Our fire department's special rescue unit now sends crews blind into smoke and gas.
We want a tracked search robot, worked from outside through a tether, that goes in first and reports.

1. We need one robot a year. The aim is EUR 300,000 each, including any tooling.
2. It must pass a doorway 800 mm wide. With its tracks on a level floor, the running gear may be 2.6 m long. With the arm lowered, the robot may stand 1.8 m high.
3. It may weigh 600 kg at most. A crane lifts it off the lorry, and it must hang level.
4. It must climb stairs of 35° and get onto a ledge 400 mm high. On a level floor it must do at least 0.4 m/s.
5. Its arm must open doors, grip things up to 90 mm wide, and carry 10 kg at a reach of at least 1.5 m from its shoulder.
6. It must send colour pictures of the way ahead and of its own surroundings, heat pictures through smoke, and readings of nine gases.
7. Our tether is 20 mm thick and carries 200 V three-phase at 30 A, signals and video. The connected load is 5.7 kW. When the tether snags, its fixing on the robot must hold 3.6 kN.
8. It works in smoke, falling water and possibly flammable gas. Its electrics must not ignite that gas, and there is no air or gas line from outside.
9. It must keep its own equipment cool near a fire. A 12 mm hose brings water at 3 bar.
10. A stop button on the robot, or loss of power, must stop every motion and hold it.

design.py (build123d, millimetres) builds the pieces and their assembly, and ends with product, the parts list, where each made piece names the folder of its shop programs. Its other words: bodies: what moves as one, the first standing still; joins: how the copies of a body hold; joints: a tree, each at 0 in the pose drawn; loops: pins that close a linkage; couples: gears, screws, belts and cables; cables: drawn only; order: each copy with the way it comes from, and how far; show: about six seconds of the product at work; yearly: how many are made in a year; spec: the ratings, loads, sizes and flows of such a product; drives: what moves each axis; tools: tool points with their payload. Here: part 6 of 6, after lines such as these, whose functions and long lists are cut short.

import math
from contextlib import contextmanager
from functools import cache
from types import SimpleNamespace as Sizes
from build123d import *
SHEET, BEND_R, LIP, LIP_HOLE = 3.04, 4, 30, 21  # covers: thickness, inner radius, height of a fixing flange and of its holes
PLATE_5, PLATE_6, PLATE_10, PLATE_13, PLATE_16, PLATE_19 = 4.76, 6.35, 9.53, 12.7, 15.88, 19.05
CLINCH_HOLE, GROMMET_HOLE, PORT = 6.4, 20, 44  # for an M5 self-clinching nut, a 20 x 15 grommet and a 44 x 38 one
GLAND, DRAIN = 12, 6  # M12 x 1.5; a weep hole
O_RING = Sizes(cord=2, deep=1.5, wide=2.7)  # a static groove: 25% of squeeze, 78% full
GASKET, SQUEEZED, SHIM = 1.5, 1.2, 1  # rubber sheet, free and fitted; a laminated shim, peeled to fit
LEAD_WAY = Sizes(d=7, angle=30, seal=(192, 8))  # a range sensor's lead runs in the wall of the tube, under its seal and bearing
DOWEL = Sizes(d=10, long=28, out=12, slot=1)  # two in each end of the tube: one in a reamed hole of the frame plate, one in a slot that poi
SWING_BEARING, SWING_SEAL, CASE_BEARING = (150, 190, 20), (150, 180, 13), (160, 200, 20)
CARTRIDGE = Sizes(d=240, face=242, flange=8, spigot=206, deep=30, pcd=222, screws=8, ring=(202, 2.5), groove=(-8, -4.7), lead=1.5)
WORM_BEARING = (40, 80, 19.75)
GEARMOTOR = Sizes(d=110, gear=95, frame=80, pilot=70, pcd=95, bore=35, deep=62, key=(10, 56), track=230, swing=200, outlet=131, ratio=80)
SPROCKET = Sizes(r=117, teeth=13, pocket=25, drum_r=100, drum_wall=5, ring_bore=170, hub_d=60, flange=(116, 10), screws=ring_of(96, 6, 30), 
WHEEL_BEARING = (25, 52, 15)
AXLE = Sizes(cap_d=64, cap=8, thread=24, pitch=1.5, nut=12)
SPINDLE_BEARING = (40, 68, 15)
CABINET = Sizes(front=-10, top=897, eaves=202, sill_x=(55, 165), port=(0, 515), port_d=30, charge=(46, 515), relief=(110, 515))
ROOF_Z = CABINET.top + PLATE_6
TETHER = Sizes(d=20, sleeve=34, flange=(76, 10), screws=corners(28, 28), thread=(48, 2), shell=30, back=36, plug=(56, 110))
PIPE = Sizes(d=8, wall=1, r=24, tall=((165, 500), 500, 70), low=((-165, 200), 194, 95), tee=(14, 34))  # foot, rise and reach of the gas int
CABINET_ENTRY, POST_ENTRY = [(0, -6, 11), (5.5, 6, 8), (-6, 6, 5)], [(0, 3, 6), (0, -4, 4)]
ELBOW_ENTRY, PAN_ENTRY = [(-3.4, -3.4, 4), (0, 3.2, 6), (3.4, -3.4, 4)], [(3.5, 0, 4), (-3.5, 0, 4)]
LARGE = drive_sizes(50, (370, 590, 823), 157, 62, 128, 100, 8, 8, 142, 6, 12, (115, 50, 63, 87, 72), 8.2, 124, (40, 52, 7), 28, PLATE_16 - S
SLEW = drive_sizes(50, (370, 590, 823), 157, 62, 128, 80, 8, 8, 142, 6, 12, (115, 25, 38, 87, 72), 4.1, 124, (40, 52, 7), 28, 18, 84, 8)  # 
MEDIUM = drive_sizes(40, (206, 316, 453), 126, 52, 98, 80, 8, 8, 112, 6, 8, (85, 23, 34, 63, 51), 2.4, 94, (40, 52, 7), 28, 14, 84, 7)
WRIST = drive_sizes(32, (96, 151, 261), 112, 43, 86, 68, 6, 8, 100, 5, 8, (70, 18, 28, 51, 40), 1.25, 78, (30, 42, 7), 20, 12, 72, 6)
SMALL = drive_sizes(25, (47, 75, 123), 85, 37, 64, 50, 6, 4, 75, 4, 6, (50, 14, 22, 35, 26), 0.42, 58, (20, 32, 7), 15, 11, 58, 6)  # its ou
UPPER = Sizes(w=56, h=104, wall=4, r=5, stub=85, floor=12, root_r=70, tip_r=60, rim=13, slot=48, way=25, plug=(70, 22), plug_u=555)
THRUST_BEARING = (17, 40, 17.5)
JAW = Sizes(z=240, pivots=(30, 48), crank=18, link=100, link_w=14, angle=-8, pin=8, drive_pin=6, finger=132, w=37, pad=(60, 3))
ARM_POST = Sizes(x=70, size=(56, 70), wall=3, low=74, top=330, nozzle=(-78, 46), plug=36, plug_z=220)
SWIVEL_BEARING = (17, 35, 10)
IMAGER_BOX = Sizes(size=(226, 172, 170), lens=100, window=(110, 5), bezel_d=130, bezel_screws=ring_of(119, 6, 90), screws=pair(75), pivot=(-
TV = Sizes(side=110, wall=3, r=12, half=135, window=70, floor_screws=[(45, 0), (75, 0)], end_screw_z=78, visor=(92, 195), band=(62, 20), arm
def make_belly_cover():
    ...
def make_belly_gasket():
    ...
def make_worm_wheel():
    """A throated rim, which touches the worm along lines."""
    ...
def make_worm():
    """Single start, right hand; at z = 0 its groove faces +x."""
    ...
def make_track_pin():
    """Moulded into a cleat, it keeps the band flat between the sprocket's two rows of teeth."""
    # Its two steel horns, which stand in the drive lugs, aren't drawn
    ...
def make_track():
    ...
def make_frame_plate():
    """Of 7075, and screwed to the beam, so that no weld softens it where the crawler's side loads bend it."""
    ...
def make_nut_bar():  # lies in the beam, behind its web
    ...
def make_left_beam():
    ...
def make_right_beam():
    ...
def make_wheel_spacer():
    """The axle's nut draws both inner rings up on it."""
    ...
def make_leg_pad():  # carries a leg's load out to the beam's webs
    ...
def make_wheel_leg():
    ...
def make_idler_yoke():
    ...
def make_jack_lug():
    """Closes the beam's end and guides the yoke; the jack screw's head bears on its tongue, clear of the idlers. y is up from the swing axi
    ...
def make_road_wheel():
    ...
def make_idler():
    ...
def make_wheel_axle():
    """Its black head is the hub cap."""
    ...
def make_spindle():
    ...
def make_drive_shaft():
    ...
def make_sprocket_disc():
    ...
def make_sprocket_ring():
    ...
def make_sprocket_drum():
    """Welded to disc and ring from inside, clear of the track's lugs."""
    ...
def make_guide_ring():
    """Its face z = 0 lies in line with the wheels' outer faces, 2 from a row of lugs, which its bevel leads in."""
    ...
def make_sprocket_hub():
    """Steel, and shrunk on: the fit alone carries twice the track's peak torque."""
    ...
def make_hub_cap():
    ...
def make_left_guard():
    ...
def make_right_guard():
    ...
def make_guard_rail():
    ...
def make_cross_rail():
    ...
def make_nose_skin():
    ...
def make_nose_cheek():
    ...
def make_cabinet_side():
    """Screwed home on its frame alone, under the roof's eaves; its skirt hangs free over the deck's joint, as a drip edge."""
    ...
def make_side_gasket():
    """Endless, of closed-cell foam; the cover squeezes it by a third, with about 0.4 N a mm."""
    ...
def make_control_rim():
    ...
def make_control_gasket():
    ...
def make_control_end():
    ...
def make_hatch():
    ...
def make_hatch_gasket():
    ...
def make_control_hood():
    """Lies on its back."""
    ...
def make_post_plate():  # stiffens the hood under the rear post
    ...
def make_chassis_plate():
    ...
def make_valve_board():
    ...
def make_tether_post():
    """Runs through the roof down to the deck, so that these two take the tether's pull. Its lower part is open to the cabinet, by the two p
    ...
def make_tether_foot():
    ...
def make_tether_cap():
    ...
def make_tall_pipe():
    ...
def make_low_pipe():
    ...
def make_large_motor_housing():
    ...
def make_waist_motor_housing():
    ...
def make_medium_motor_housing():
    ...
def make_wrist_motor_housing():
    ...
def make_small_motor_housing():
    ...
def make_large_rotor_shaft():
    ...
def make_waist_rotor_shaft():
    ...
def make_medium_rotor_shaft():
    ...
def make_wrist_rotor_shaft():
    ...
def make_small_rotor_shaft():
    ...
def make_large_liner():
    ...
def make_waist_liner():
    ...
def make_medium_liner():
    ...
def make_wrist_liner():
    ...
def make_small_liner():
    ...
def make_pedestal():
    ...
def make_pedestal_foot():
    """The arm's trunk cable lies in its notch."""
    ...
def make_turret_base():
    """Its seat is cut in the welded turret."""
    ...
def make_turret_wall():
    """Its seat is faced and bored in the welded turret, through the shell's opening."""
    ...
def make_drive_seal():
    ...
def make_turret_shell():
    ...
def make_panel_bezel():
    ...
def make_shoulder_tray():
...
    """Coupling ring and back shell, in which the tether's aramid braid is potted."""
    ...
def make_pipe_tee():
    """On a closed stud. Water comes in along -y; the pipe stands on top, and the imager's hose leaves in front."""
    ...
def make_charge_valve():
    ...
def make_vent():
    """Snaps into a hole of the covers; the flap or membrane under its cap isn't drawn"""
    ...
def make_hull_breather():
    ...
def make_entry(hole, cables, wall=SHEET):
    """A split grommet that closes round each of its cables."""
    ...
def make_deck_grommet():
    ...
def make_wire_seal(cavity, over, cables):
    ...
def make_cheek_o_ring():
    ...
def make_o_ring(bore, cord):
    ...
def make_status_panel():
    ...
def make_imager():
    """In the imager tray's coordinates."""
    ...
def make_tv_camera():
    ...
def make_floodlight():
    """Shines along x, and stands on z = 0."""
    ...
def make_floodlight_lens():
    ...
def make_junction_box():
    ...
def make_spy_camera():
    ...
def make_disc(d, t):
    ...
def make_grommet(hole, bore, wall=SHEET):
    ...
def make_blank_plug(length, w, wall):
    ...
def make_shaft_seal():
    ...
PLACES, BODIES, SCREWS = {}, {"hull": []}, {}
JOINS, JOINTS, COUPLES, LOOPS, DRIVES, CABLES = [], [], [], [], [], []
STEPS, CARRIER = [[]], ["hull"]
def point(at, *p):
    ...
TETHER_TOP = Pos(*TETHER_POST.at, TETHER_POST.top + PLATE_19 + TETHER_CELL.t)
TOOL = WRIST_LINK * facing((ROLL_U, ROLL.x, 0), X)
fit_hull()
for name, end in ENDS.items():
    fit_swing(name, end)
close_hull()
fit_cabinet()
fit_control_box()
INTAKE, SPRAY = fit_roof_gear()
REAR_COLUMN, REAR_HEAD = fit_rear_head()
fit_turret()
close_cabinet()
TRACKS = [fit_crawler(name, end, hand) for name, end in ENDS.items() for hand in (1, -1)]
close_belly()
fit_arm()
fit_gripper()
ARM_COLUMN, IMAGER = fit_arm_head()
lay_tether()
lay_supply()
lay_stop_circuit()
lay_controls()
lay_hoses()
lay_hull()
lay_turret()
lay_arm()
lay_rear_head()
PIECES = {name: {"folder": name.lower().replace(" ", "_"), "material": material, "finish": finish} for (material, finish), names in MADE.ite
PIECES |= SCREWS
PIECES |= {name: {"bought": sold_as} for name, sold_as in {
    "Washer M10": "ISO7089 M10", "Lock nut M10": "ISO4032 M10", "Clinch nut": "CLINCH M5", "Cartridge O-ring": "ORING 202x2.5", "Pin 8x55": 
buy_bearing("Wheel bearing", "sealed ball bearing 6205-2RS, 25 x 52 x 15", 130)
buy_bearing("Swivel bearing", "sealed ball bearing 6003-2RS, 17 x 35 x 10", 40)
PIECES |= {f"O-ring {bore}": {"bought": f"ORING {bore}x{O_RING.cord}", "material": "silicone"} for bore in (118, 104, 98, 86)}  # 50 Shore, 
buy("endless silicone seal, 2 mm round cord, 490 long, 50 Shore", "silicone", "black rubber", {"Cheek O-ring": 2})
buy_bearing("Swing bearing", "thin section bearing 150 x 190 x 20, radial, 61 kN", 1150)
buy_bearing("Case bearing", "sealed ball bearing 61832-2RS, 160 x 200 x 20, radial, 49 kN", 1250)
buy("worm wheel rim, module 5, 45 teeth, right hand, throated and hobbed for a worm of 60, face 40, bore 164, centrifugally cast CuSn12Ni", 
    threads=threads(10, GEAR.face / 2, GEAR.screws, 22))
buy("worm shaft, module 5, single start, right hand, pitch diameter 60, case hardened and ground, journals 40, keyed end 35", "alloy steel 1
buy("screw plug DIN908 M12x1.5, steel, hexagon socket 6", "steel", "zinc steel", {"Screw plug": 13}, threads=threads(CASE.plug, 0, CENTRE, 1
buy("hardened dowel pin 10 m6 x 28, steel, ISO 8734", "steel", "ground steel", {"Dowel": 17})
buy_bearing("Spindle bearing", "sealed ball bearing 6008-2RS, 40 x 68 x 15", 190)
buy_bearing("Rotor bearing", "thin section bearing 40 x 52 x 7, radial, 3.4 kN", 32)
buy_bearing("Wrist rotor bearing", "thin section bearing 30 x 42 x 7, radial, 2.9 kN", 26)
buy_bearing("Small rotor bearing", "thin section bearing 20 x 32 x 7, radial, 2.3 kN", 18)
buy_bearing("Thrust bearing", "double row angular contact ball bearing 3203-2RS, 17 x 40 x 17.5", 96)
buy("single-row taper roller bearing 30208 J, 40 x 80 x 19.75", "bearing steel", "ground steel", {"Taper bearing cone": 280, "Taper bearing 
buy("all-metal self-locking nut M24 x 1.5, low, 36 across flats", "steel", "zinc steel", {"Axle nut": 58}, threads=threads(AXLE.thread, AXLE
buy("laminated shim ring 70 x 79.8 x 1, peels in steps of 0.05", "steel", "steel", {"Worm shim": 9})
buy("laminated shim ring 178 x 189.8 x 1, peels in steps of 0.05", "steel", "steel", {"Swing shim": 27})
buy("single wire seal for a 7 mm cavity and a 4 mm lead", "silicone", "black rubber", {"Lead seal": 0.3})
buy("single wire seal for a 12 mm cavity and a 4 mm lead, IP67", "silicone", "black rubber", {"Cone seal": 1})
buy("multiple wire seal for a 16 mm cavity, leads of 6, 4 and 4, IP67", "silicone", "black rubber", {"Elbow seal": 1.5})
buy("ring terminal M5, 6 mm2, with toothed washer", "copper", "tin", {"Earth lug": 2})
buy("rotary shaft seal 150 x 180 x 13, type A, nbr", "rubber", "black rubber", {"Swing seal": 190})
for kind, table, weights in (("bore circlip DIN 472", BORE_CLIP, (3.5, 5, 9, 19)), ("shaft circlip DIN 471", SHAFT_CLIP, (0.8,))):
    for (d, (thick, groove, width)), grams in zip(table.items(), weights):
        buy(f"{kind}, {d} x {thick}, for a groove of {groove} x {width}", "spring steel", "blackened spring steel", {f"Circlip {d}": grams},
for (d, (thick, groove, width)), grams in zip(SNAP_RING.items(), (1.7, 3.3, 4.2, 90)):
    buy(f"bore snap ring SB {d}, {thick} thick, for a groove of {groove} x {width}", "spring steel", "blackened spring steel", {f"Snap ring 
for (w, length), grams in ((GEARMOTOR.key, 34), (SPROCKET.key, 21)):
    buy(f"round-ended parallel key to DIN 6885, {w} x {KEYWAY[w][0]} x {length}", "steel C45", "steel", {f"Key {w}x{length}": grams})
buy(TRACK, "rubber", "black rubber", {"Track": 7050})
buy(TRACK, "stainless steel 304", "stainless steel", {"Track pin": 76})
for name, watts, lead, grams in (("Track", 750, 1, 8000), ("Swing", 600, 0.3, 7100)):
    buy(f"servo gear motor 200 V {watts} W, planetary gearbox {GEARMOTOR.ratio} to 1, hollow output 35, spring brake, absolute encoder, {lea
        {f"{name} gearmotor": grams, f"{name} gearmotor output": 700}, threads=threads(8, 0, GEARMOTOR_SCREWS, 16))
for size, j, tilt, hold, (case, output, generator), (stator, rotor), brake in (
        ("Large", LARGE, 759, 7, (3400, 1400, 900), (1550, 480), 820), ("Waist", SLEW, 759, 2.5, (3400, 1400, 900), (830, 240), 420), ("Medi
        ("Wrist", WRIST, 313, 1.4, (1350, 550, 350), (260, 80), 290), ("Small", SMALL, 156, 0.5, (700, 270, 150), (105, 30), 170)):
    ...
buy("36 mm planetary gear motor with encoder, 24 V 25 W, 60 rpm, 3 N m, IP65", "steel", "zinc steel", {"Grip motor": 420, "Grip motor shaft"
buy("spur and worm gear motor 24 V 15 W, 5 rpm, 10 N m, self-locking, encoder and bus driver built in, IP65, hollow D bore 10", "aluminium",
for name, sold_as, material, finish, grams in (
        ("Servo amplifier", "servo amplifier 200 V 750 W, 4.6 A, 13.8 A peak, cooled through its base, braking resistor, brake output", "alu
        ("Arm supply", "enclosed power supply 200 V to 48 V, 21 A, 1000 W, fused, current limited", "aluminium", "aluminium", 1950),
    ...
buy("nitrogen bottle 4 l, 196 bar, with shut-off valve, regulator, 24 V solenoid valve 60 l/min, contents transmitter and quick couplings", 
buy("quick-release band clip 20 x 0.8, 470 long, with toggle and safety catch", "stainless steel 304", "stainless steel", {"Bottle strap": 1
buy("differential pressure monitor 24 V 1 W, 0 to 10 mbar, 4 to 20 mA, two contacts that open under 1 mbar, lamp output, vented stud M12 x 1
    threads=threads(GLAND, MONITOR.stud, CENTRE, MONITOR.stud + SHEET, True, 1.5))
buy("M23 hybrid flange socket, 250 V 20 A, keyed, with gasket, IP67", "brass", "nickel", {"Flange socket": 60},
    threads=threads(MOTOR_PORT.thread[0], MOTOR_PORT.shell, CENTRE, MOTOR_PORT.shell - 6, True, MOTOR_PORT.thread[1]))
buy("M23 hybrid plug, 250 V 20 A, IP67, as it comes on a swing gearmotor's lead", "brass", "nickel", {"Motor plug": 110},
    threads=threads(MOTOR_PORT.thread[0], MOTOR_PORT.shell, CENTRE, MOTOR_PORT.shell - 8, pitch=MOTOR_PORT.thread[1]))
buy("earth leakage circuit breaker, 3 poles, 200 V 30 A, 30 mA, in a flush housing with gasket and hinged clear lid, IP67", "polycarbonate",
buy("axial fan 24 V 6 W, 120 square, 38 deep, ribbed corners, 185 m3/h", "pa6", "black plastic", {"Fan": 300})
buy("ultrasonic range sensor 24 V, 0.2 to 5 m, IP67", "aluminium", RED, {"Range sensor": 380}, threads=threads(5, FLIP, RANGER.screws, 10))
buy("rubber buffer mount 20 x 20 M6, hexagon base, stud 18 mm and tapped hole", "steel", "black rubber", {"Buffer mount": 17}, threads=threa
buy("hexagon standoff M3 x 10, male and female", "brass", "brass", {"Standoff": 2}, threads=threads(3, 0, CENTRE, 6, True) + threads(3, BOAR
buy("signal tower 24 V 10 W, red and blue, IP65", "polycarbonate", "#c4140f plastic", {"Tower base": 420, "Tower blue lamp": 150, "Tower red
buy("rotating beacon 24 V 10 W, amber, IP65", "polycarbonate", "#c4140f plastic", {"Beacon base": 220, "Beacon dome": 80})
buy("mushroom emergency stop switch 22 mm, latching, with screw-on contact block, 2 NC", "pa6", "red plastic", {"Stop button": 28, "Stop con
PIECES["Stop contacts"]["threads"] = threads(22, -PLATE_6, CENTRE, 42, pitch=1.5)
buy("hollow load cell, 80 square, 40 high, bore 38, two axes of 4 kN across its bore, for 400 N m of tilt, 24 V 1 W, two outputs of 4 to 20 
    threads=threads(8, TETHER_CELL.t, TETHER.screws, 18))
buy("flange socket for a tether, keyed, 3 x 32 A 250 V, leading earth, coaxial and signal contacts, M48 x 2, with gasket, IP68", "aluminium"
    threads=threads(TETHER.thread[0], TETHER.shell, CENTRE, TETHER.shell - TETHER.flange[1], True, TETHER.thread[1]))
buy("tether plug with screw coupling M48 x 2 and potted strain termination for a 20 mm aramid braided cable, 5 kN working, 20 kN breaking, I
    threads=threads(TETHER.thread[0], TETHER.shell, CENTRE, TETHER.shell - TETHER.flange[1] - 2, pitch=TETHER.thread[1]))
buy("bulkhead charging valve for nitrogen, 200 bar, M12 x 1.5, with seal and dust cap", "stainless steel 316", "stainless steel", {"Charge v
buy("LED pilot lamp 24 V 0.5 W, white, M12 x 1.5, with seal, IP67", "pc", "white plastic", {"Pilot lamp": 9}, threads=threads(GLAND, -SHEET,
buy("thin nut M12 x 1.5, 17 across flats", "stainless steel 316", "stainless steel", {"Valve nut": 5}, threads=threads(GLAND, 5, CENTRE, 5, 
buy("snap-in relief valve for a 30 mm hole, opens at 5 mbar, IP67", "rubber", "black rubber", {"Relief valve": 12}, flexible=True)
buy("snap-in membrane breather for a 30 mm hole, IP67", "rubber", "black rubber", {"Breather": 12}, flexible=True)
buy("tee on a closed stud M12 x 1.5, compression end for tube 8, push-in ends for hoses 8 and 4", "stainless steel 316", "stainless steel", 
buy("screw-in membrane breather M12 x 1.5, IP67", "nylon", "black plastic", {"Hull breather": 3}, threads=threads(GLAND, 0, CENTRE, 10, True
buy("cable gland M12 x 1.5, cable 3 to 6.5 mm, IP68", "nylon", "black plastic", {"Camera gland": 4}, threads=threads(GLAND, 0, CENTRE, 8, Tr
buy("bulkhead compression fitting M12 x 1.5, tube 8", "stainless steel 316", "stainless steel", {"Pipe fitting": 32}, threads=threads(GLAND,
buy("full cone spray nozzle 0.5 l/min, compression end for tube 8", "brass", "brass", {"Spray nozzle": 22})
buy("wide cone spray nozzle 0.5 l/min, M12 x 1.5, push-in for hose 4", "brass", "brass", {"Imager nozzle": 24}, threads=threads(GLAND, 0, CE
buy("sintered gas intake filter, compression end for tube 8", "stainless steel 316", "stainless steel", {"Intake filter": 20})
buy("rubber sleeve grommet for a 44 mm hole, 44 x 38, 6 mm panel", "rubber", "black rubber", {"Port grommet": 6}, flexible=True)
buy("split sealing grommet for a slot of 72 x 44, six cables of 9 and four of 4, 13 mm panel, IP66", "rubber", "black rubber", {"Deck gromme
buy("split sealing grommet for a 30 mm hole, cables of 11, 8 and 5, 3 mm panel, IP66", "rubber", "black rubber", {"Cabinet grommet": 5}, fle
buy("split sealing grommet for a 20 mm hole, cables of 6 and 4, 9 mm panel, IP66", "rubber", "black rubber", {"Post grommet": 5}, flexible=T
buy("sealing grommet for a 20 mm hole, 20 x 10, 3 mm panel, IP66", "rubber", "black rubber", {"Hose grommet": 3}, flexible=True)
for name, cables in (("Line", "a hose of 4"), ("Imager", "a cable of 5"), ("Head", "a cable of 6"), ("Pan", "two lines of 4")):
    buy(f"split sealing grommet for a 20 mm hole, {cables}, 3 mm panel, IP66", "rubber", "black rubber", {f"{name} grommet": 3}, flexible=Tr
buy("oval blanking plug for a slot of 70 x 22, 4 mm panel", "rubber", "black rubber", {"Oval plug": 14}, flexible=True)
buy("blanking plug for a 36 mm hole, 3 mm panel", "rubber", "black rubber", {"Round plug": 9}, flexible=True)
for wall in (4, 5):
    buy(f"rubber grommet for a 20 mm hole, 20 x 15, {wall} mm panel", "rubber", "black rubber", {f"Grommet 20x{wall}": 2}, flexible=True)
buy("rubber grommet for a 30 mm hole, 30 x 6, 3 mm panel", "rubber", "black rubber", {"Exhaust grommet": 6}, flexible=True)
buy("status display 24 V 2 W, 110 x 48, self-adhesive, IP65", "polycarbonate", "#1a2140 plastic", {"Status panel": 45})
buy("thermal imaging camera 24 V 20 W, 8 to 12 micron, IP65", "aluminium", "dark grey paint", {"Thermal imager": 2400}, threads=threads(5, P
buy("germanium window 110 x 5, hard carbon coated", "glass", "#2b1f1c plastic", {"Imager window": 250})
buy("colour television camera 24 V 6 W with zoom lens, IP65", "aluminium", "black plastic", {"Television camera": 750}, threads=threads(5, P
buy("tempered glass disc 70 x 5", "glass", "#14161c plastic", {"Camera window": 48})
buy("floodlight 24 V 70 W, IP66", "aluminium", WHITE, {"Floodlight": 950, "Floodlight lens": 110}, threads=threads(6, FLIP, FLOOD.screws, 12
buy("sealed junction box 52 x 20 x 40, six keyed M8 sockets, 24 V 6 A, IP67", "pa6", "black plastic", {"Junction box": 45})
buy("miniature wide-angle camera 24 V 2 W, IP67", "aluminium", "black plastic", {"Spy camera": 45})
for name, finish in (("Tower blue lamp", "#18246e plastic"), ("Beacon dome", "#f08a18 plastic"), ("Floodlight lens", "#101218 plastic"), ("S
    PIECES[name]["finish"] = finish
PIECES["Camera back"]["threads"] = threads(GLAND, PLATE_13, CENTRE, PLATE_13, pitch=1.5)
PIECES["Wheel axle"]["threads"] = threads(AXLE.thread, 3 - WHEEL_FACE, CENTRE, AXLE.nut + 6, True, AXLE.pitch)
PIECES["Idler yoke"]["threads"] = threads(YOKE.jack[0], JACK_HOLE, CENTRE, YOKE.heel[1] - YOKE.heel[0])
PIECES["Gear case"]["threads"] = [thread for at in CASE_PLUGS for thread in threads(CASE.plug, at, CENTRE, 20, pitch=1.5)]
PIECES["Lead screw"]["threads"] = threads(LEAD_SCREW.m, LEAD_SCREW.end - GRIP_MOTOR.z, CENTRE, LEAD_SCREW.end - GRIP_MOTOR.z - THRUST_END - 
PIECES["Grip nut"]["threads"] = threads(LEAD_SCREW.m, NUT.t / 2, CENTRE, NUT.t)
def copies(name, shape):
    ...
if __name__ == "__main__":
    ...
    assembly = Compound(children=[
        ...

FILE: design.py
        *copies("Tether post", make_tether_post()),  # Tether post
        *copies("Tether foot", make_tether_foot()),  # Tether foot
        *copies("Tether cap", make_tether_cap()),  # Tether cap
        *copies("Chassis plate", make_chassis_plate()),  # Chassis plate
        *copies("Valve board", make_valve_board()),  # Valve board
        *copies("Control gasket", make_control_gasket()),  # Control gasket
        *copies("Control hood", make_control_hood()),  # Control hood
        *copies("Post plate", make_post_plate()),  # Post plate
        *copies("Control end", make_control_end()),  # Control end
        *copies("Control rim", make_control_rim()),  # Control rim
        *copies("Hatch gasket", make_hatch_gasket()),  # Hatch gasket
        *copies("Hatch", make_hatch()),  # Hatch
        *copies("Tall pipe", make_tall_pipe()),  # Tall pipe
        *copies("Low pipe", make_low_pipe()),  # Low pipe
        *copies("Side gasket", make_side_gasket()),  # Side gasket
        *copies("Cabinet side", make_cabinet_side()),  # Cabinet side
        *copies("Rear post foot", make_rear_post_foot()),  # Rear post foot
        *copies("Rear post", make_rear_post()),  # Rear post
        *copies("Rear platform", make_rear_platform()),  # Rear platform
        *copies("Swivel block", make_swivel_block()),  # Swivel block
        *copies("Swivel shaft", make_swivel_shaft()),  # Swivel shaft
        *copies("Rear turntable", make_rear_turntable()),  # Rear turntable
        *copies("Rear column", make_rear_column()),  # Rear column
        *copies("Head tray", make_head_tray()),  # Head tray
        *copies("Lamp arm", make_lamp_arm()),  # Lamp arm
        *copies("Camera tube", make_camera_tube()),  # Camera tube
        *copies("Camera back", make_camera_back()),  # Camera back
        *copies("Camera front", make_camera_front()),  # Camera front
        *copies("Camera band", make_camera_band()),  # Camera band
        *copies("Camera visor", make_camera_visor()),  # Camera visor
        *copies("Pedestal foot", make_pedestal_foot()),  # Pedestal foot
        *copies("Pedestal", make_pedestal()),  # Pedestal
        *copies("Waist rotor shaft", make_waist_rotor_shaft()),  # Waist rotor shaft
        *copies("Waist motor housing", make_waist_motor_housing()),  # Waist motor housing
        *copies("Waist liner", make_waist_liner()),  # Waist liner
        *copies("Nose skin", make_nose_skin()),  # Nose skin
        *copies("Nose cheek", make_nose_cheek()),  # Nose cheek
        *copies("Drive seal", make_drive_seal()),  # Drive seal
        *copies("Turret base", make_turret_base()),  # Turret base
        *copies("Turret wall", make_turret_wall()),  # Turret wall
        *copies("Turret shell", make_turret_shell()),  # Turret shell
        *copies("Shoulder tray", make_shoulder_tray()),  # Shoulder tray
        *copies("Panel bezel", make_panel_bezel()),  # Panel bezel
        *copies("Large rotor shaft", make_large_rotor_shaft()),  # Large rotor shaft
        *copies("Large motor housing", make_large_motor_housing()),  # Large motor housing
        *copies("Large liner", make_large_liner()),  # Large liner
        *copies("Shoulder gasket", make_shoulder_gasket()),  # Shoulder gasket
        *copies("Shoulder hood", make_shoulder_hood()),  # Shoulder hood
        *copies("Shoulder front", make_shoulder_front()),  # Shoulder front
        *copies("Shoulder back", make_shoulder_back()),  # Shoulder back
        *copies("Shoulder rim", make_shoulder_rim()),  # Shoulder rim
        *copies("Left beam", make_left_beam()),  # Left beam
        *copies("Leg pad", make_leg_pad()),  # Leg pad

        *copies("Wheel leg", make_wheel_leg()),  # Wheel leg
        *copies("Jack lug", make_jack_lug()),  # Jack lug
        *copies("Idler yoke", make_idler_yoke()),  # Idler yoke
        *copies("Road wheel", make_road_wheel()),  # Road wheel
        *copies("Wheel axle", make_wheel_axle()),  # Wheel axle
        *copies("Wheel spacer", make_wheel_spacer()),  # Wheel spacer
        *copies("Idler", make_idler()),  # Idler
        *copies("Nut bar", make_nut_bar()),  # Nut bar
        *copies("Frame plate", make_frame_plate()),  # Frame plate
        *copies("Left guard", make_left_guard()),  # Left guard
        *copies("Guard rail", make_guard_rail()),  # Guard rail
        *copies("Cross rail", make_cross_rail()),  # Cross rail
        *copies("Spindle", make_spindle()),  # Spindle
        *copies("Drive shaft", make_drive_shaft()),  # Drive shaft
        *copies("Sprocket hub", make_sprocket_hub()),  # Sprocket hub
        *copies("Hub cap", make_hub_cap()),  # Hub cap
        *copies("Sprocket disc", make_sprocket_disc()),  # Sprocket disc
        *copies("Sprocket drum", make_sprocket_drum()),  # Sprocket drum
        *copies("Guide ring", make_guide_ring()),  # Guide ring
        *copies("Sprocket ring", make_sprocket_ring()),  # Sprocket ring
        *copies("Right beam", make_right_beam()),  # Right beam
        *copies("Right guard", make_right_guard()),  # Right guard
        *copies("Belly gasket", make_belly_gasket()),  # Belly gasket
        *copies("Belly cover", make_belly_cover()),  # Belly cover
        *copies("Shoulder block", make_shoulder_block()),  # Shoulder block
        *copies("Upper arm tube", make_upper_arm_tube()),  # Upper arm tube
        *copies("Upper elbow block", make_upper_elbow_block()),  # Upper elbow block
        *copies("Elbow block", make_elbow_block()),  # Elbow block
        *copies("Forearm tube", make_forearm_tube()),  # Forearm tube
        *copies("Wrist block", make_wrist_block()),  # Wrist block
        *copies("Arm post", make_arm_post()),  # Arm post
        *copies("Arm platform", make_arm_platform()),  # Arm platform
        *copies("Medium rotor shaft", make_medium_rotor_shaft()),  # Medium rotor shaft
        *copies("Medium motor housing", make_medium_motor_housing()),  # Medium motor housing
        *copies("Medium liner", make_medium_liner()),  # Medium liner
        *copies("Wrist rotor shaft", make_wrist_rotor_shaft()),  # Wrist rotor shaft
        *copies("Wrist motor housing", make_wrist_motor_housing()),  # Wrist motor housing
        *copies("Wrist liner", make_wrist_liner()),  # Wrist liner
        *copies("Elbow cap", make_elbow_cap()),  # Elbow cap
        *copies("Wrist cap", make_wrist_cap()),  # Wrist cap
        *copies("Upper arm cover", make_upper_arm_cover()),  # Upper arm cover
        *copies("Roll housing", make_roll_housing()),  # Roll housing
        *copies("Small rotor shaft", make_small_rotor_shaft()),  # Small rotor shaft
        *copies("Small motor housing", make_small_motor_housing()),  # Small motor housing
        *copies("Small liner", make_small_liner()),  # Small liner
        *copies("Roll cover", make_roll_cover()),  # Roll cover
        *copies("Wrist cheek", make_wrist_cheek()),  # Wrist cheek
        *copies("Cheek cover", make_cheek_cover()),  # Cheek cover
        *copies("Tool cone", make_tool_cone()),  # Tool cone
        *copies("Palm", make_palm()),  # Palm
        *copies("Screw block", make_screw_block()),  # Screw block
        *copies("Lead screw", make_lead_screw()),  # Lead screw
        *copies("Grip nut", make_grip_nut()),  # Grip nut
        *copies("Finger", make_finger()),  # Finger
        *copies("Finger pad", make_finger_pad()),  # Finger pad
        *copies("Jaw crank", make_jaw_crank()),  # Jaw crank
        *copies("Jaw link", make_jaw_link()),  # Jaw link
        *copies("Gripper cheek", make_gripper_cheek()),  # Gripper cheek
        *copies("Gripper cover", make_gripper_cover()),  # Gripper cover
        *copies("Arm turntable", make_arm_turntable()),  # Arm turntable
        *copies("Arm column", make_arm_column()),  # Arm column
        *copies("Imager tray", make_imager_tray()),  # Imager tray
        *copies("Lens shade", make_lens_shade()),  # Lens shade
        *copies("Window gasket", make_window_gasket()),  # Window gasket
        *copies("Lens bezel", make_lens_bezel()),  # Lens bezel
        *copies("Imager hood", make_imager_hood()),  # Imager hood
        *copies("Column cap", make_column_cap()),  # Column cap
        *copies("Motor socket", make_unit("Motor socket")),  # Motor socket
        *copies("Worm wheel", make_worm_wheel()),  # Worm wheel
        *copies("Taper bearing cone", make_taper_cone()),  # Taper bearing cone
        *copies("Taper bearing cup", make_taper_cup()),  # Taper bearing cup
        *copies("Screw plug", make_screw_plug()),  # Screw plug
        *copies("Lead seal", make_ring(4.1, LEAD_WAY.d + 0.7, LEAD_WAY.seal[1])),  # Lead seal
        *copies("Dowel", make_pin(DOWEL.d, DOWEL.long)),  # Dowel
        *copies("Case bearing inner ring", make_inner_ring(*CASE_BEARING)),  # Case bearing inner ring
        *copies("Case bearing outer ring", make_outer_ring(*CASE_BEARING)),  # Case bearing outer ring
        *copies("Snap ring 200", make_circlip(191, 204, 3)),  # Snap ring 200
        *copies("Cartridge O-ring", make_o_ring(*CARTRIDGE.ring)),  # Cartridge O-ring
        *copies("Swing shim", make_ring(178, SWING_BEARING[1] - 0.2, SHIM)),  # Swing shim
        *copies("Swing bearing inner ring", make_inner_ring(*SWING_BEARING)),  # Swing bearing inner ring
        *copies("Swing bearing outer ring", make_outer_ring(*SWING_BEARING)),  # Swing bearing outer ring
        *copies("Swing seal", make_shaft_seal()),  # Swing seal
        *copies("Worm", make_worm()),  # Worm
        *copies("Worm shim", make_ring(70, WORM_BEARING[1] - 0.2, SHIM)),  # Worm shim
        *copies("Key 10x56", make_key(*GEARMOTOR.key)),  # Key 10x56
        *copies("Flange socket", make_flange_socket()),  # Flange socket
        *copies("Motor plug", make_motor_plug()),  # Motor plug
        *copies("Deck grommet", make_deck_grommet()),  # Deck grommet
        *copies("Hull breather", make_hull_breather()),  # Hull breather
        *copies("Swing gearmotor", make_gearmotor(GEARMOTOR.swing)),  # Swing gearmotor
        *copies("Swing gearmotor output", make_gearmotor_output()),  # Swing gearmotor output
        *copies("Earth lug", make_earth_lug()),  # Earth lug
        *copies("Servo amplifier", make_unit("Servo amplifier")),  # Servo amplifier
        *copies("Arm supply", make_unit("Arm supply")),  # Arm supply
        *copies("Distributor", make_unit("Distributor")),  # Distributor
        *copies("Safety relay", make_unit("Safety relay")),  # Safety relay
        *copies("Contactor", make_unit("Contactor")),  # Contactor
        *copies("Mains filter", make_unit("Mains filter")),  # Mains filter
        *copies("Joint drive", make_unit("Joint drive")),  # Joint drive
        *copies("Shunt regulator", make_unit("Shunt regulator")),  # Shunt regulator
        *copies("Nitrogen bottle", make_nitrogen_bottle()),  # Nitrogen bottle
        *copies("Bottle strap", make_bottle_strap()),  # Bottle strap
        *copies("Pressure monitor", make_pressure_monitor()),  # Pressure monitor
        *copies("Pilot lamp", make_pilot_lamp()),  # Pilot lamp
        *copies("Terminal block", make_unit("Terminal block")),  # Terminal block
        *copies("Gas analyser", make_unit("Gas analyser")),  # Gas analyser
        *copies("Control supply", make_unit("Control supply")),  # Control supply
        *copies("Control distributor", make_unit("Control distributor")),  # Control distributor
        *copies("Sample pump", make_unit("Sample pump")),  # Sample pump
        *copies("Fan", make_fan()),  # Fan
        *copies("Clinch nut", make_clinch_nut()),  # Clinch nut
        *copies("Grommet 20x5", make_grommet(GROMMET_HOLE, 15, 5)),  # Grommet 20x5
        *copies("Stop button", make_stop_button()),  # Stop button
        *copies("Stop contacts", make_stop_contacts()),  # Stop contacts
        *copies("Cabinet grommet", make_entry(CABINET.port_d, CABINET_ENTRY)),  # Cabinet grommet
        *copies("Exhaust grommet", make_grommet(CABINET.port_d, 6.1)),  # Exhaust grommet
        *copies("Relief valve", make_vent()),  # Relief valve
        *copies("Charge valve", make_charge_valve()),  # Charge valve
        *copies("Valve nut", make_nut(GLAND, 17, 5)),  # Valve nut
        *copies("Breaker", make_breaker()),  # Breaker
        *copies("Port grommet", make_grommet(PORT, 38, PLATE_6)),  # Port grommet
        *copies("Buffer mount", make_buffer()),  # Buffer mount
        *copies("Controller", make_unit("Controller")),  # Controller
        *copies("Video link", make_unit("Video link")),  # Video link
        *copies("Standoff", make_standoff()),  # Standoff
        *copies("Post grommet", make_entry(GROMMET_HOLE, POST_ENTRY, SHEET + PLATE_6)),  # Post grommet
        *copies("Beacon base", make_beacon_base()),  # Beacon base
        *copies("Beacon dome", make_beacon_dome()),  # Beacon dome
        *copies("Tether cell", make_tether_cell()),  # Tether cell
        *copies("Tether socket", make_tether_socket()),  # Tether socket
        *copies("Tether plug", make_tether_plug()),  # Tether plug
        *copies("Water valve", make_unit("Water valve")),  # Water valve
        *copies("Camera gland", make_gland(GLAND, 15, 5, 16, 20)),  # Camera gland
        *copies("Tower base", make_tower_base()),  # Tower base
        *copies("Tower blue lamp", make_tower_lamp(0)),  # Tower blue lamp
        *copies("Tower red lamp", make_tower_lamp(1)),  # Tower red lamp
        *copies("Pipe fitting", make_pipe_fitting()),  # Pipe fitting
        *copies("Intake filter", make_intake_filter()),  # Intake filter
        *copies("Pipe tee", make_pipe_tee()),  # Pipe tee
        *copies("Spray nozzle", make_nozzle()),  # Spray nozzle
        *copies("Grommet 20x4", make_grommet(GROMMET_HOLE, 15, 4)),  # Grommet 20x4
        *copies("Swivel bearing inner ring", make_inner_ring(*SWIVEL_BEARING)),  # Swivel bearing inner ring
        *copies("Swivel bearing outer ring", make_outer_ring(*SWIVEL_BEARING)),  # Swivel bearing outer ring
        *copies("Circlip 35", make_circlip(30, 37, 1.5)),  # Circlip 35
        *copies("Circlip 17", make_circlip(16.2, 21, 1)),  # Circlip 17
        *copies("Swivel gearmotor", make_swivel_motor()),  # Swivel gearmotor
        *copies("Swivel gearmotor hub", make_swivel_motor_hub()),  # Swivel gearmotor hub
        *copies("Junction box", make_junction_box()),  # Junction box
        *copies("Television camera", make_tv_camera()),  # Television camera
        *copies("Camera window", make_disc(TV.window - 0.2, 5)),  # Camera window
        *copies("Floodlight", make_floodlight()),  # Floodlight
        *copies("Floodlight lens", make_floodlight_lens()),  # Floodlight lens
        *copies("Spy camera", make_spy_camera()),  # Spy camera
        *copies("Waist reducer", make_reducer(SLEW)),  # Waist reducer
        *copies("Waist reducer output", make_reducer_output(SLEW)),  # Waist reducer output
        *copies("Waist wave generator", make_wave_generator(SLEW)),  # Waist wave generator
        *copies("Waist rotor", make_rotor(SLEW)),  # Waist rotor
        *copies("Rotor bearing inner ring", make_inner_ring(*MEDIUM.bearing)),  # Rotor bearing inner ring
        *copies("Rotor bearing outer ring", make_outer_ring(*MEDIUM.bearing)),  # Rotor bearing outer ring
        *copies("Snap ring 52", make_circlip(48.9, 53.5, 1.5)),  # Snap ring 52
        *copies("Waist stator", make_stator(SLEW)),  # Waist stator
        *copies("Waist brake", make_brake(SLEW)),  # Waist brake
        *copies("Waist brake disc", make_brake_disc(SLEW)),  # Waist brake disc
        *copies("Waist encoder", make_encoder(SLEW)),  # Waist encoder
        *copies("Waist encoder ring", make_encoder_ring(SLEW)),  # Waist encoder ring
        *copies("Status panel", make_status_panel()),  # Status panel
        *copies("Large reducer", make_reducer(LARGE)),  # Large reducer
        *copies("Large reducer output", make_reducer_output(LARGE)),  # Large reducer output
        *copies("Large wave generator", make_wave_generator(LARGE)),  # Large wave generator
        *copies("Large rotor", make_rotor(LARGE)),  # Large rotor
        *copies("Large stator", make_stator(LARGE)),  # Large stator
        *copies("Large brake", make_brake(LARGE)),  # Large brake
        *copies("Large brake disc", make_brake_disc(LARGE)),  # Large brake disc
        *copies("Large encoder", make_encoder(LARGE)),  # Large encoder
        *copies("Large encoder ring", make_encoder_ring(LARGE)),  # Large encoder ring
        *copies("Hose grommet", make_grommet(GROMMET_HOLE, 10)),  # Hose grommet
        *copies("Line grommet", make_grommet(GROMMET_HOLE, 4)),  # Line grommet
        *copies("Imager grommet", make_grommet(GROMMET_HOLE, 5)),  # Imager grommet
        *copies("Head grommet", make_grommet(GROMMET_HOLE, 6)),  # Head grommet
        *copies("Pan grommet", make_entry(GROMMET_HOLE, PAN_ENTRY)),  # Pan grommet
        *copies("Elbow seal", make_wire_seal(POST_WAY, 1.1, ELBOW_ENTRY)),  # Elbow seal
        *copies("Cone seal", make_wire_seal(SMALL.liner - 1, 1.4, [(0, 0, 4)])),  # Cone seal
        *copies("O-ring 118", make_o_ring(118, O_RING.cord)),  # O-ring 118
        *copies("O-ring 104", make_o_ring(104, O_RING.cord)),  # O-ring 104
        *copies("O-ring 98", make_o_ring(98, O_RING.cord)),  # O-ring 98
        *copies("O-ring 86", make_o_ring(86, O_RING.cord)),  # O-ring 86
        *copies("Cheek O-ring", make_cheek_o_ring()),  # Cheek O-ring
        *copies("Breather", make_vent()),  # Breather
        *copies("Lock nut M10", make_nut(10, 16, 8.4)),  # Lock nut M10
        *copies("Washer M10", make_ring(10.5, 20, 2)),  # Washer M10
        *copies("Wheel bearing inner ring", make_inner_ring(*WHEEL_BEARING)),  # Wheel bearing inner ring
        *copies("Wheel bearing outer ring", make_outer_ring(*WHEEL_BEARING)),  # Wheel bearing outer ring
        *copies("Circlip 52", make_circlip(45.6, 55, 2)),  # Circlip 52
        *copies("Axle nut", make_nut(AXLE.thread, 36, AXLE.nut)),  # Axle nut
        *copies("Range sensor", make_range_sensor()),  # Range sensor
        *copies("Track gearmotor", make_gearmotor(GEARMOTOR.track)),  # Track gearmotor
        *copies("Track gearmotor output", make_gearmotor_output()),  # Track gearmotor output
        *copies("Spindle bearing inner ring", make_inner_ring(*SPINDLE_BEARING)),  # Spindle bearing inner ring
        *copies("Spindle bearing outer ring", make_outer_ring(*SPINDLE_BEARING)),  # Spindle bearing outer ring
        *copies("Circlip 68", make_circlip(59, 71, 2.5)),  # Circlip 68
        *copies("Key 10x36", make_key(*SPROCKET.key)),  # Key 10x36
        *copies("Track", make_track()),  # Track
        *copies("Track pin", make_track_pin()),  # Track pin
        *copies("Oval plug", make_blank_plug(*UPPER.plug, UPPER.wall)),  # Oval plug
        *copies("Round plug", make_blank_plug(ARM_POST.plug, ARM_POST.plug, ARM_POST.wall)),  # Round plug
        *copies("Medium reducer", make_reducer(MEDIUM)),  # Medium reducer
        *copies("Medium reducer output", make_reducer_output(MEDIUM)),  # Medium reducer output
        *copies("Medium wave generator", make_wave_generator(MEDIUM)),  # Medium wave generator
        *copies("Medium rotor", make_rotor(MEDIUM)),  # Medium rotor
        *copies("Medium stator", make_stator(MEDIUM)),  # Medium stator
        *copies("Medium brake", make_brake(MEDIUM)),  # Medium brake
        *copies("Medium brake disc", make_brake_disc(MEDIUM)),  # Medium brake disc
        *copies("Medium encoder", make_encoder(MEDIUM)),  # Medium encoder
        *copies("Medium encoder ring", make_encoder_ring(MEDIUM)),  # Medium encoder ring
        *copies("Wrist reducer", make_reducer(WRIST)),  # Wrist reducer
        *copies("Wrist reducer output", make_reducer_output(WRIST)),  # Wrist reducer output
        *copies("Wrist wave generator", make_wave_generator(WRIST)),  # Wrist wave generator
        *copies("Wrist rotor", make_rotor(WRIST)),  # Wrist rotor
        *copies("Wrist rotor bearing inner ring", make_inner_ring(*WRIST.bearing)),  # Wrist rotor bearing inner ring
        *copies("Wrist rotor bearing outer ring", make_outer_ring(*WRIST.bearing)),  # Wrist rotor bearing outer ring
        *copies("Snap ring 42", make_circlip(38.6, 43.2, 1.5)),  # Snap ring 42
        *copies("Wrist stator", make_stator(WRIST)),  # Wrist stator
        *copies("Wrist brake", make_brake(WRIST)),  # Wrist brake
        *copies("Wrist brake disc", make_brake_disc(WRIST)),  # Wrist brake disc
        *copies("Wrist encoder", make_encoder(WRIST)),  # Wrist encoder
        *copies("Wrist encoder ring", make_encoder_ring(WRIST)),  # Wrist encoder ring
        *copies("Small reducer", make_reducer(SMALL)),  # Small reducer
        *copies("Small reducer output", make_reducer_output(SMALL)),  # Small reducer output
        *copies("Small wave generator", make_wave_generator(SMALL)),  # Small wave generator
        *copies("Small rotor", make_rotor(SMALL)),  # Small rotor
        *copies("Small rotor bearing inner ring", make_inner_ring(*SMALL.bearing)),  # Small rotor bearing inner ring
        *copies("Small rotor bearing outer ring", make_outer_ring(*SMALL.bearing)),  # Small rotor bearing outer ring
        *copies("Snap ring 32", make_circlip(29, 33, 1.2)),  # Snap ring 32
        *copies("Small stator", make_stator(SMALL)),  # Small stator
        *copies("Small brake", make_brake(SMALL)),  # Small brake
        *copies("Small brake disc", make_brake_disc(SMALL)),  # Small brake disc
        *copies("Small encoder", make_encoder(SMALL)),  # Small encoder
        *copies("Small encoder ring", make_encoder_ring(SMALL)),  # Small encoder ring
        *copies("Grip motor", make_grip_motor()),  # Grip motor
        *copies("Grip motor shaft", make_grip_motor_shaft()),  # Grip motor shaft
        *copies("Thrust bearing inner ring", make_inner_ring(*THRUST_BEARING)),  # Thrust bearing inner ring
        *copies("Thrust bearing outer ring", make_outer_ring(*THRUST_BEARING)),  # Thrust bearing outer ring
        *copies("Circlip 40", make_circlip(34.5, 42.5, 1.75)),  # Circlip 40
        *copies("Pin 8x45", make_pin(8, 45)),  # Pin 8x45
        *copies("Pin 8x55", make_pin(8, 55)),  # Pin 8x55
        *copies("Pin 6x45", make_pin(6, 45)),  # Pin 6x45
        *copies("Imager nozzle", make_imager_nozzle()),  # Imager nozzle
        *copies("Imager window", make_disc(*IMAGER_BOX.window)),  # Imager window
        *copies("Thermal imager", make_imager()),  # Thermal imager
        *copies("Button screw M3x8", make_button_screw(3, 8)),  # Button screw M3x8
        *copies("Button screw M3x14", make_button_screw(3, 14)),  # Button screw M3x14
        *copies("Button screw M4x10", make_button_screw(4, 10)),  # Button screw M4x10
        *copies("Button screw M4x12", make_button_screw(4, 12)),  # Button screw M4x12
        *copies("Button screw M4x16", make_button_screw(4, 16)),  # Button screw M4x16
        *copies("Button screw M4x25", make_button_screw(4, 25)),  # Button screw M4x25
        *copies("Button screw M5x10", make_button_screw(5, 10)),  # Button screw M5x10
        *copies("Button screw M5x12", make_button_screw(5, 12)),  # Button screw M5x12
        *copies("Button screw M5x16", make_button_screw(5, 16)),  # Button screw M5x16
        *copies("Button screw M5x25", make_button_screw(5, 25)),  # Button screw M5x25
        *copies("Button screw M6x12", make_button_screw(6, 12)),  # Button screw M6x12
        *copies("Button screw M6x20", make_button_screw(6, 20)),  # Button screw M6x20
        *copies("Button screw M8x16", make_button_screw(8, 16)),  # Button screw M8x16
        *copies("Button screw M8x20", make_button_screw(8, 20)),  # Button screw M8x20
        *copies("Button screw M8x30", make_button_screw(8, 30)),  # Button screw M8x30
        *copies("Cap screw M3x6", make_cap_screw(3, 6)),  # Cap screw M3x6
        *copies("Cap screw M3x10", make_cap_screw(3, 10)),  # Cap screw M3x10
        *copies("Cap screw M3x30", make_cap_screw(3, 30)),  # Cap screw M3x30
        *copies("Cap screw M4x45", make_cap_screw(4, 45)),  # Cap screw M4x45
        *copies("Cap screw M5x8", make_cap_screw(5, 8)),  # Cap screw M5x8
        *copies("Cap screw M5x10", make_cap_screw(5, 10)),  # Cap screw M5x10
        *copies("Cap screw M5x12", make_cap_screw(5, 12)),  # Cap screw M5x12
        *copies("Cap screw M5x16", make_cap_screw(5, 16)),  # Cap screw M5x16
        *copies("Cap screw M5x45", make_cap_screw(5, 45)),  # Cap screw M5x45
        *copies("Cap screw M5x50", make_cap_screw(5, 50)),  # Cap screw M5x50
        *copies("Cap screw M6x12", make_cap_screw(6, 12)),  # Cap screw M6x12
        *copies("Cap screw M6x14", make_cap_screw(6, 14)),  # Cap screw M6x14
        *copies("Cap screw M6x16", make_cap_screw(6, 16)),  # Cap screw M6x16
        *copies("Cap screw M6x20", make_cap_screw(6, 20)),  # Cap screw M6x20
        *copies("Cap screw M6x25", make_cap_screw(6, 25)),  # Cap screw M6x25
        *copies("Cap screw M6x60", make_cap_screw(6, 60)),  # Cap screw M6x60
        *copies("Cap screw M6x75", make_cap_screw(6, 75)),  # Cap screw M6x75
        *copies("Cap screw M8x20", make_cap_screw(8, 20)),  # Cap screw M8x20
        *copies("Cap screw M8x25", make_cap_screw(8, 25)),  # Cap screw M8x25
        *copies("Cap screw M8x40", make_cap_screw(8, 40)),  # Cap screw M8x40
        *copies("Cap screw M8x60", make_cap_screw(8, 60)),  # Cap screw M8x60
        *copies("Cap screw M10x25", make_cap_screw(10, 25)),  # Cap screw M10x25
        *copies("Cap screw M10x30", make_cap_screw(10, 30)),  # Cap screw M10x30
        *copies("Hexagon screw M10x25", make_hexagon_screw(10, 25)),  # Hexagon screw M10x25
        *copies("Hexagon screw M10x70", make_hexagon_screw(10, 70)),  # Hexagon screw M10x70
        *copies("Set screw M5x8", make_set_screw(5, 8)),  # Set screw M5x8
    ])

product = {
    "name": "Tracked firefighting search robot",
    "yearly": 1,
    "pieces": PIECES,

    "bodies": BODIES,
    "joins": JOINS,
    "joints": JOINTS,
    "loops": LOOPS,
    "couples": COUPLES,
    "drives": DRIVES,
    "tools": [{"on": "Finger-1", "at": point(TOOL, 0, 0, JAW.z + JAW.link + JAW.finger - JAW.pad[0] / 2), "payload_kg": 10}],
    # Rails. 200 V three-phase and earth, 30 A: tether socket, first terminal block, breaker, filter, two contactors in series, distributor. Deck and roof each have an earth lead.
    #   The distributor feeds each of the six servo amplifiers (4.6 A, 13.8 A peak) and the arm supply by a cable of its own, through 10 A fuses.
    #   48 V, 21 A, from the arm supply to the second terminal block; the shunt regulator there burns what the arm gives back, about 90 W as it is lowered.
    #   24 V, 21 A, from the control supply, which hangs on the filter's 6 A outlet: controller, safety relay, fan, cameras, lamps, sensors and valves have it at all times.
    #   It all passes the control distributor: 10 A each to the controller, the second terminal block and the contactors' fourth poles, 3 A each to analyser, pump, fan and safety relay.
    #   Stopped 24 V, through the fourth poles of both contactors: the pan and tilt gearmotors, the grip, and every brake.
    # The stop button's two contacts go to the safety relay. It drops both contactors, so that all sixteen drives lose their supply and every spring brake closes, and it tells the controller.
    #   It pulls in again only on a reset from the console, with the button released and both mirror contacts closed.
    # Track and swing gearmotors, with their brakes and encoders: one servo amplifier each, by a 9 mm hybrid cable through the deck's grommet to an M23 socket, which takes the motor's own plug.
    # 48 V (fused at 16 A), both 24 V rails, the bus and the arm's video go from the second terminal block by the 11 mm trunk up the hollow waist to the block in the shoulder box.
    # Waist motor (5.5 A), brake and encoder: the joint drive on the deck. Shoulder (7.5 A), elbow (4.4 A), pitch (3 A) and roll (2 A) motors, with their brakes and encoders:
    #   the four joint drives in the shoulder box, by cables of 9, 7, 6 and 6 mm that pass the hollow joints. Grip: the roll drive's 24 V channel.
    # Pan and tilt gearmotors have their drivers inside, and take the stopped 24 V and the bus: those of the arm from the shoulder box's block, the rear ones from the control box's.
    #   A junction box on each column shares the head's cable among the tilt motor, the cameras and the floodlight.
    # Range sensors: controller inputs, by a lead through each swing tube's wall. Gas analyser: the controller's serial port. The console: the video link, through the tether.
    # Nitrogen: the pressure monitor and the bottle's contents transmitter go to controller inputs, and the console shows both and warns under 2 mbar or 30 bar. The monitor lights the pilot lamp.
    #   At half the lower explosive limit, or on command, the controller purges cabinet and control box (110 l free) with five volumes, 550 of the bottle's 750 l; then it pulses the valve to hold 2 to 4 mbar.
    #   In each channel of the safety relay, behind the stop button, a contact of the monitor lies in parallel with one of the analyser's alarm: in gas and under 1 mbar the contactors drop,
    #   whatever the controller does.
    # Tether's load cell: two controller inputs. At a level pull of 0.5 kN, or under 4 mA, the controller stops the track and swing motors, and then lets the robot only back off slowly.
    # Beacon, signal tower, nitrogen valve and water valve: the valve board's four outputs.
    # Heat, 440 W at most: the amplifiers give theirs through their bases to deck and hull, the fan takes the rest to the walls, and the spray runs down over control box and cabinet.
    "cables": CABLES,
    "order": STEPS[0],
    "show": [{"move": {"front swing": 25, "arm pan": 40, "rear pan": -70, "rear tilt": -20, **{track: 400 if "rear" in track else -400 for track in TRACKS}}, "seconds": 1.8},
             {"move": {"front swing": 0, "waist": 45, "shoulder": -20, "elbow": 25, "wrist pitch": -15, "grip": 1800, "arm pan": 0, "arm tilt": 20}, "seconds": 1.8},
             {"move": {"grip": 900, "wrist roll": 90, "rear swing": 15}, "seconds": 1},
             {"move": {"rear swing": 0, "waist": -45, "shoulder": 15, "elbow": -10, "wrist pitch": 0, "wrist roll": 0, "rear pan": 60, "rear tilt": 10, "arm tilt": 0}, "seconds": 1.8}],
    "spec": {"size": [720, None, None], "grams": 520000, "volts": 200, "watts": 5700,
             "loads": [{"on": "Tether plug-1", "newtons": 3600, "way": [0, 1, 0], "at": point(TETHER_TOP, 0, 0, TETHER.plug[1] / 2)}],  # a snagged tether, at the tracks' grip
             "flows": [{"of": "water", "bar": 3, "in": [PIPE.low[0][0], PIPE.low[0][1] + 15, ROOF_Z + PIPE.tee[0]], "out": SPRAY, "bore": 1.2},
                       {"of": "air", "bar": 0.2, "in": INTAKE, "out": [*PIPE.tall[0], ROOF_Z - 14], "bore": 4}]},
}
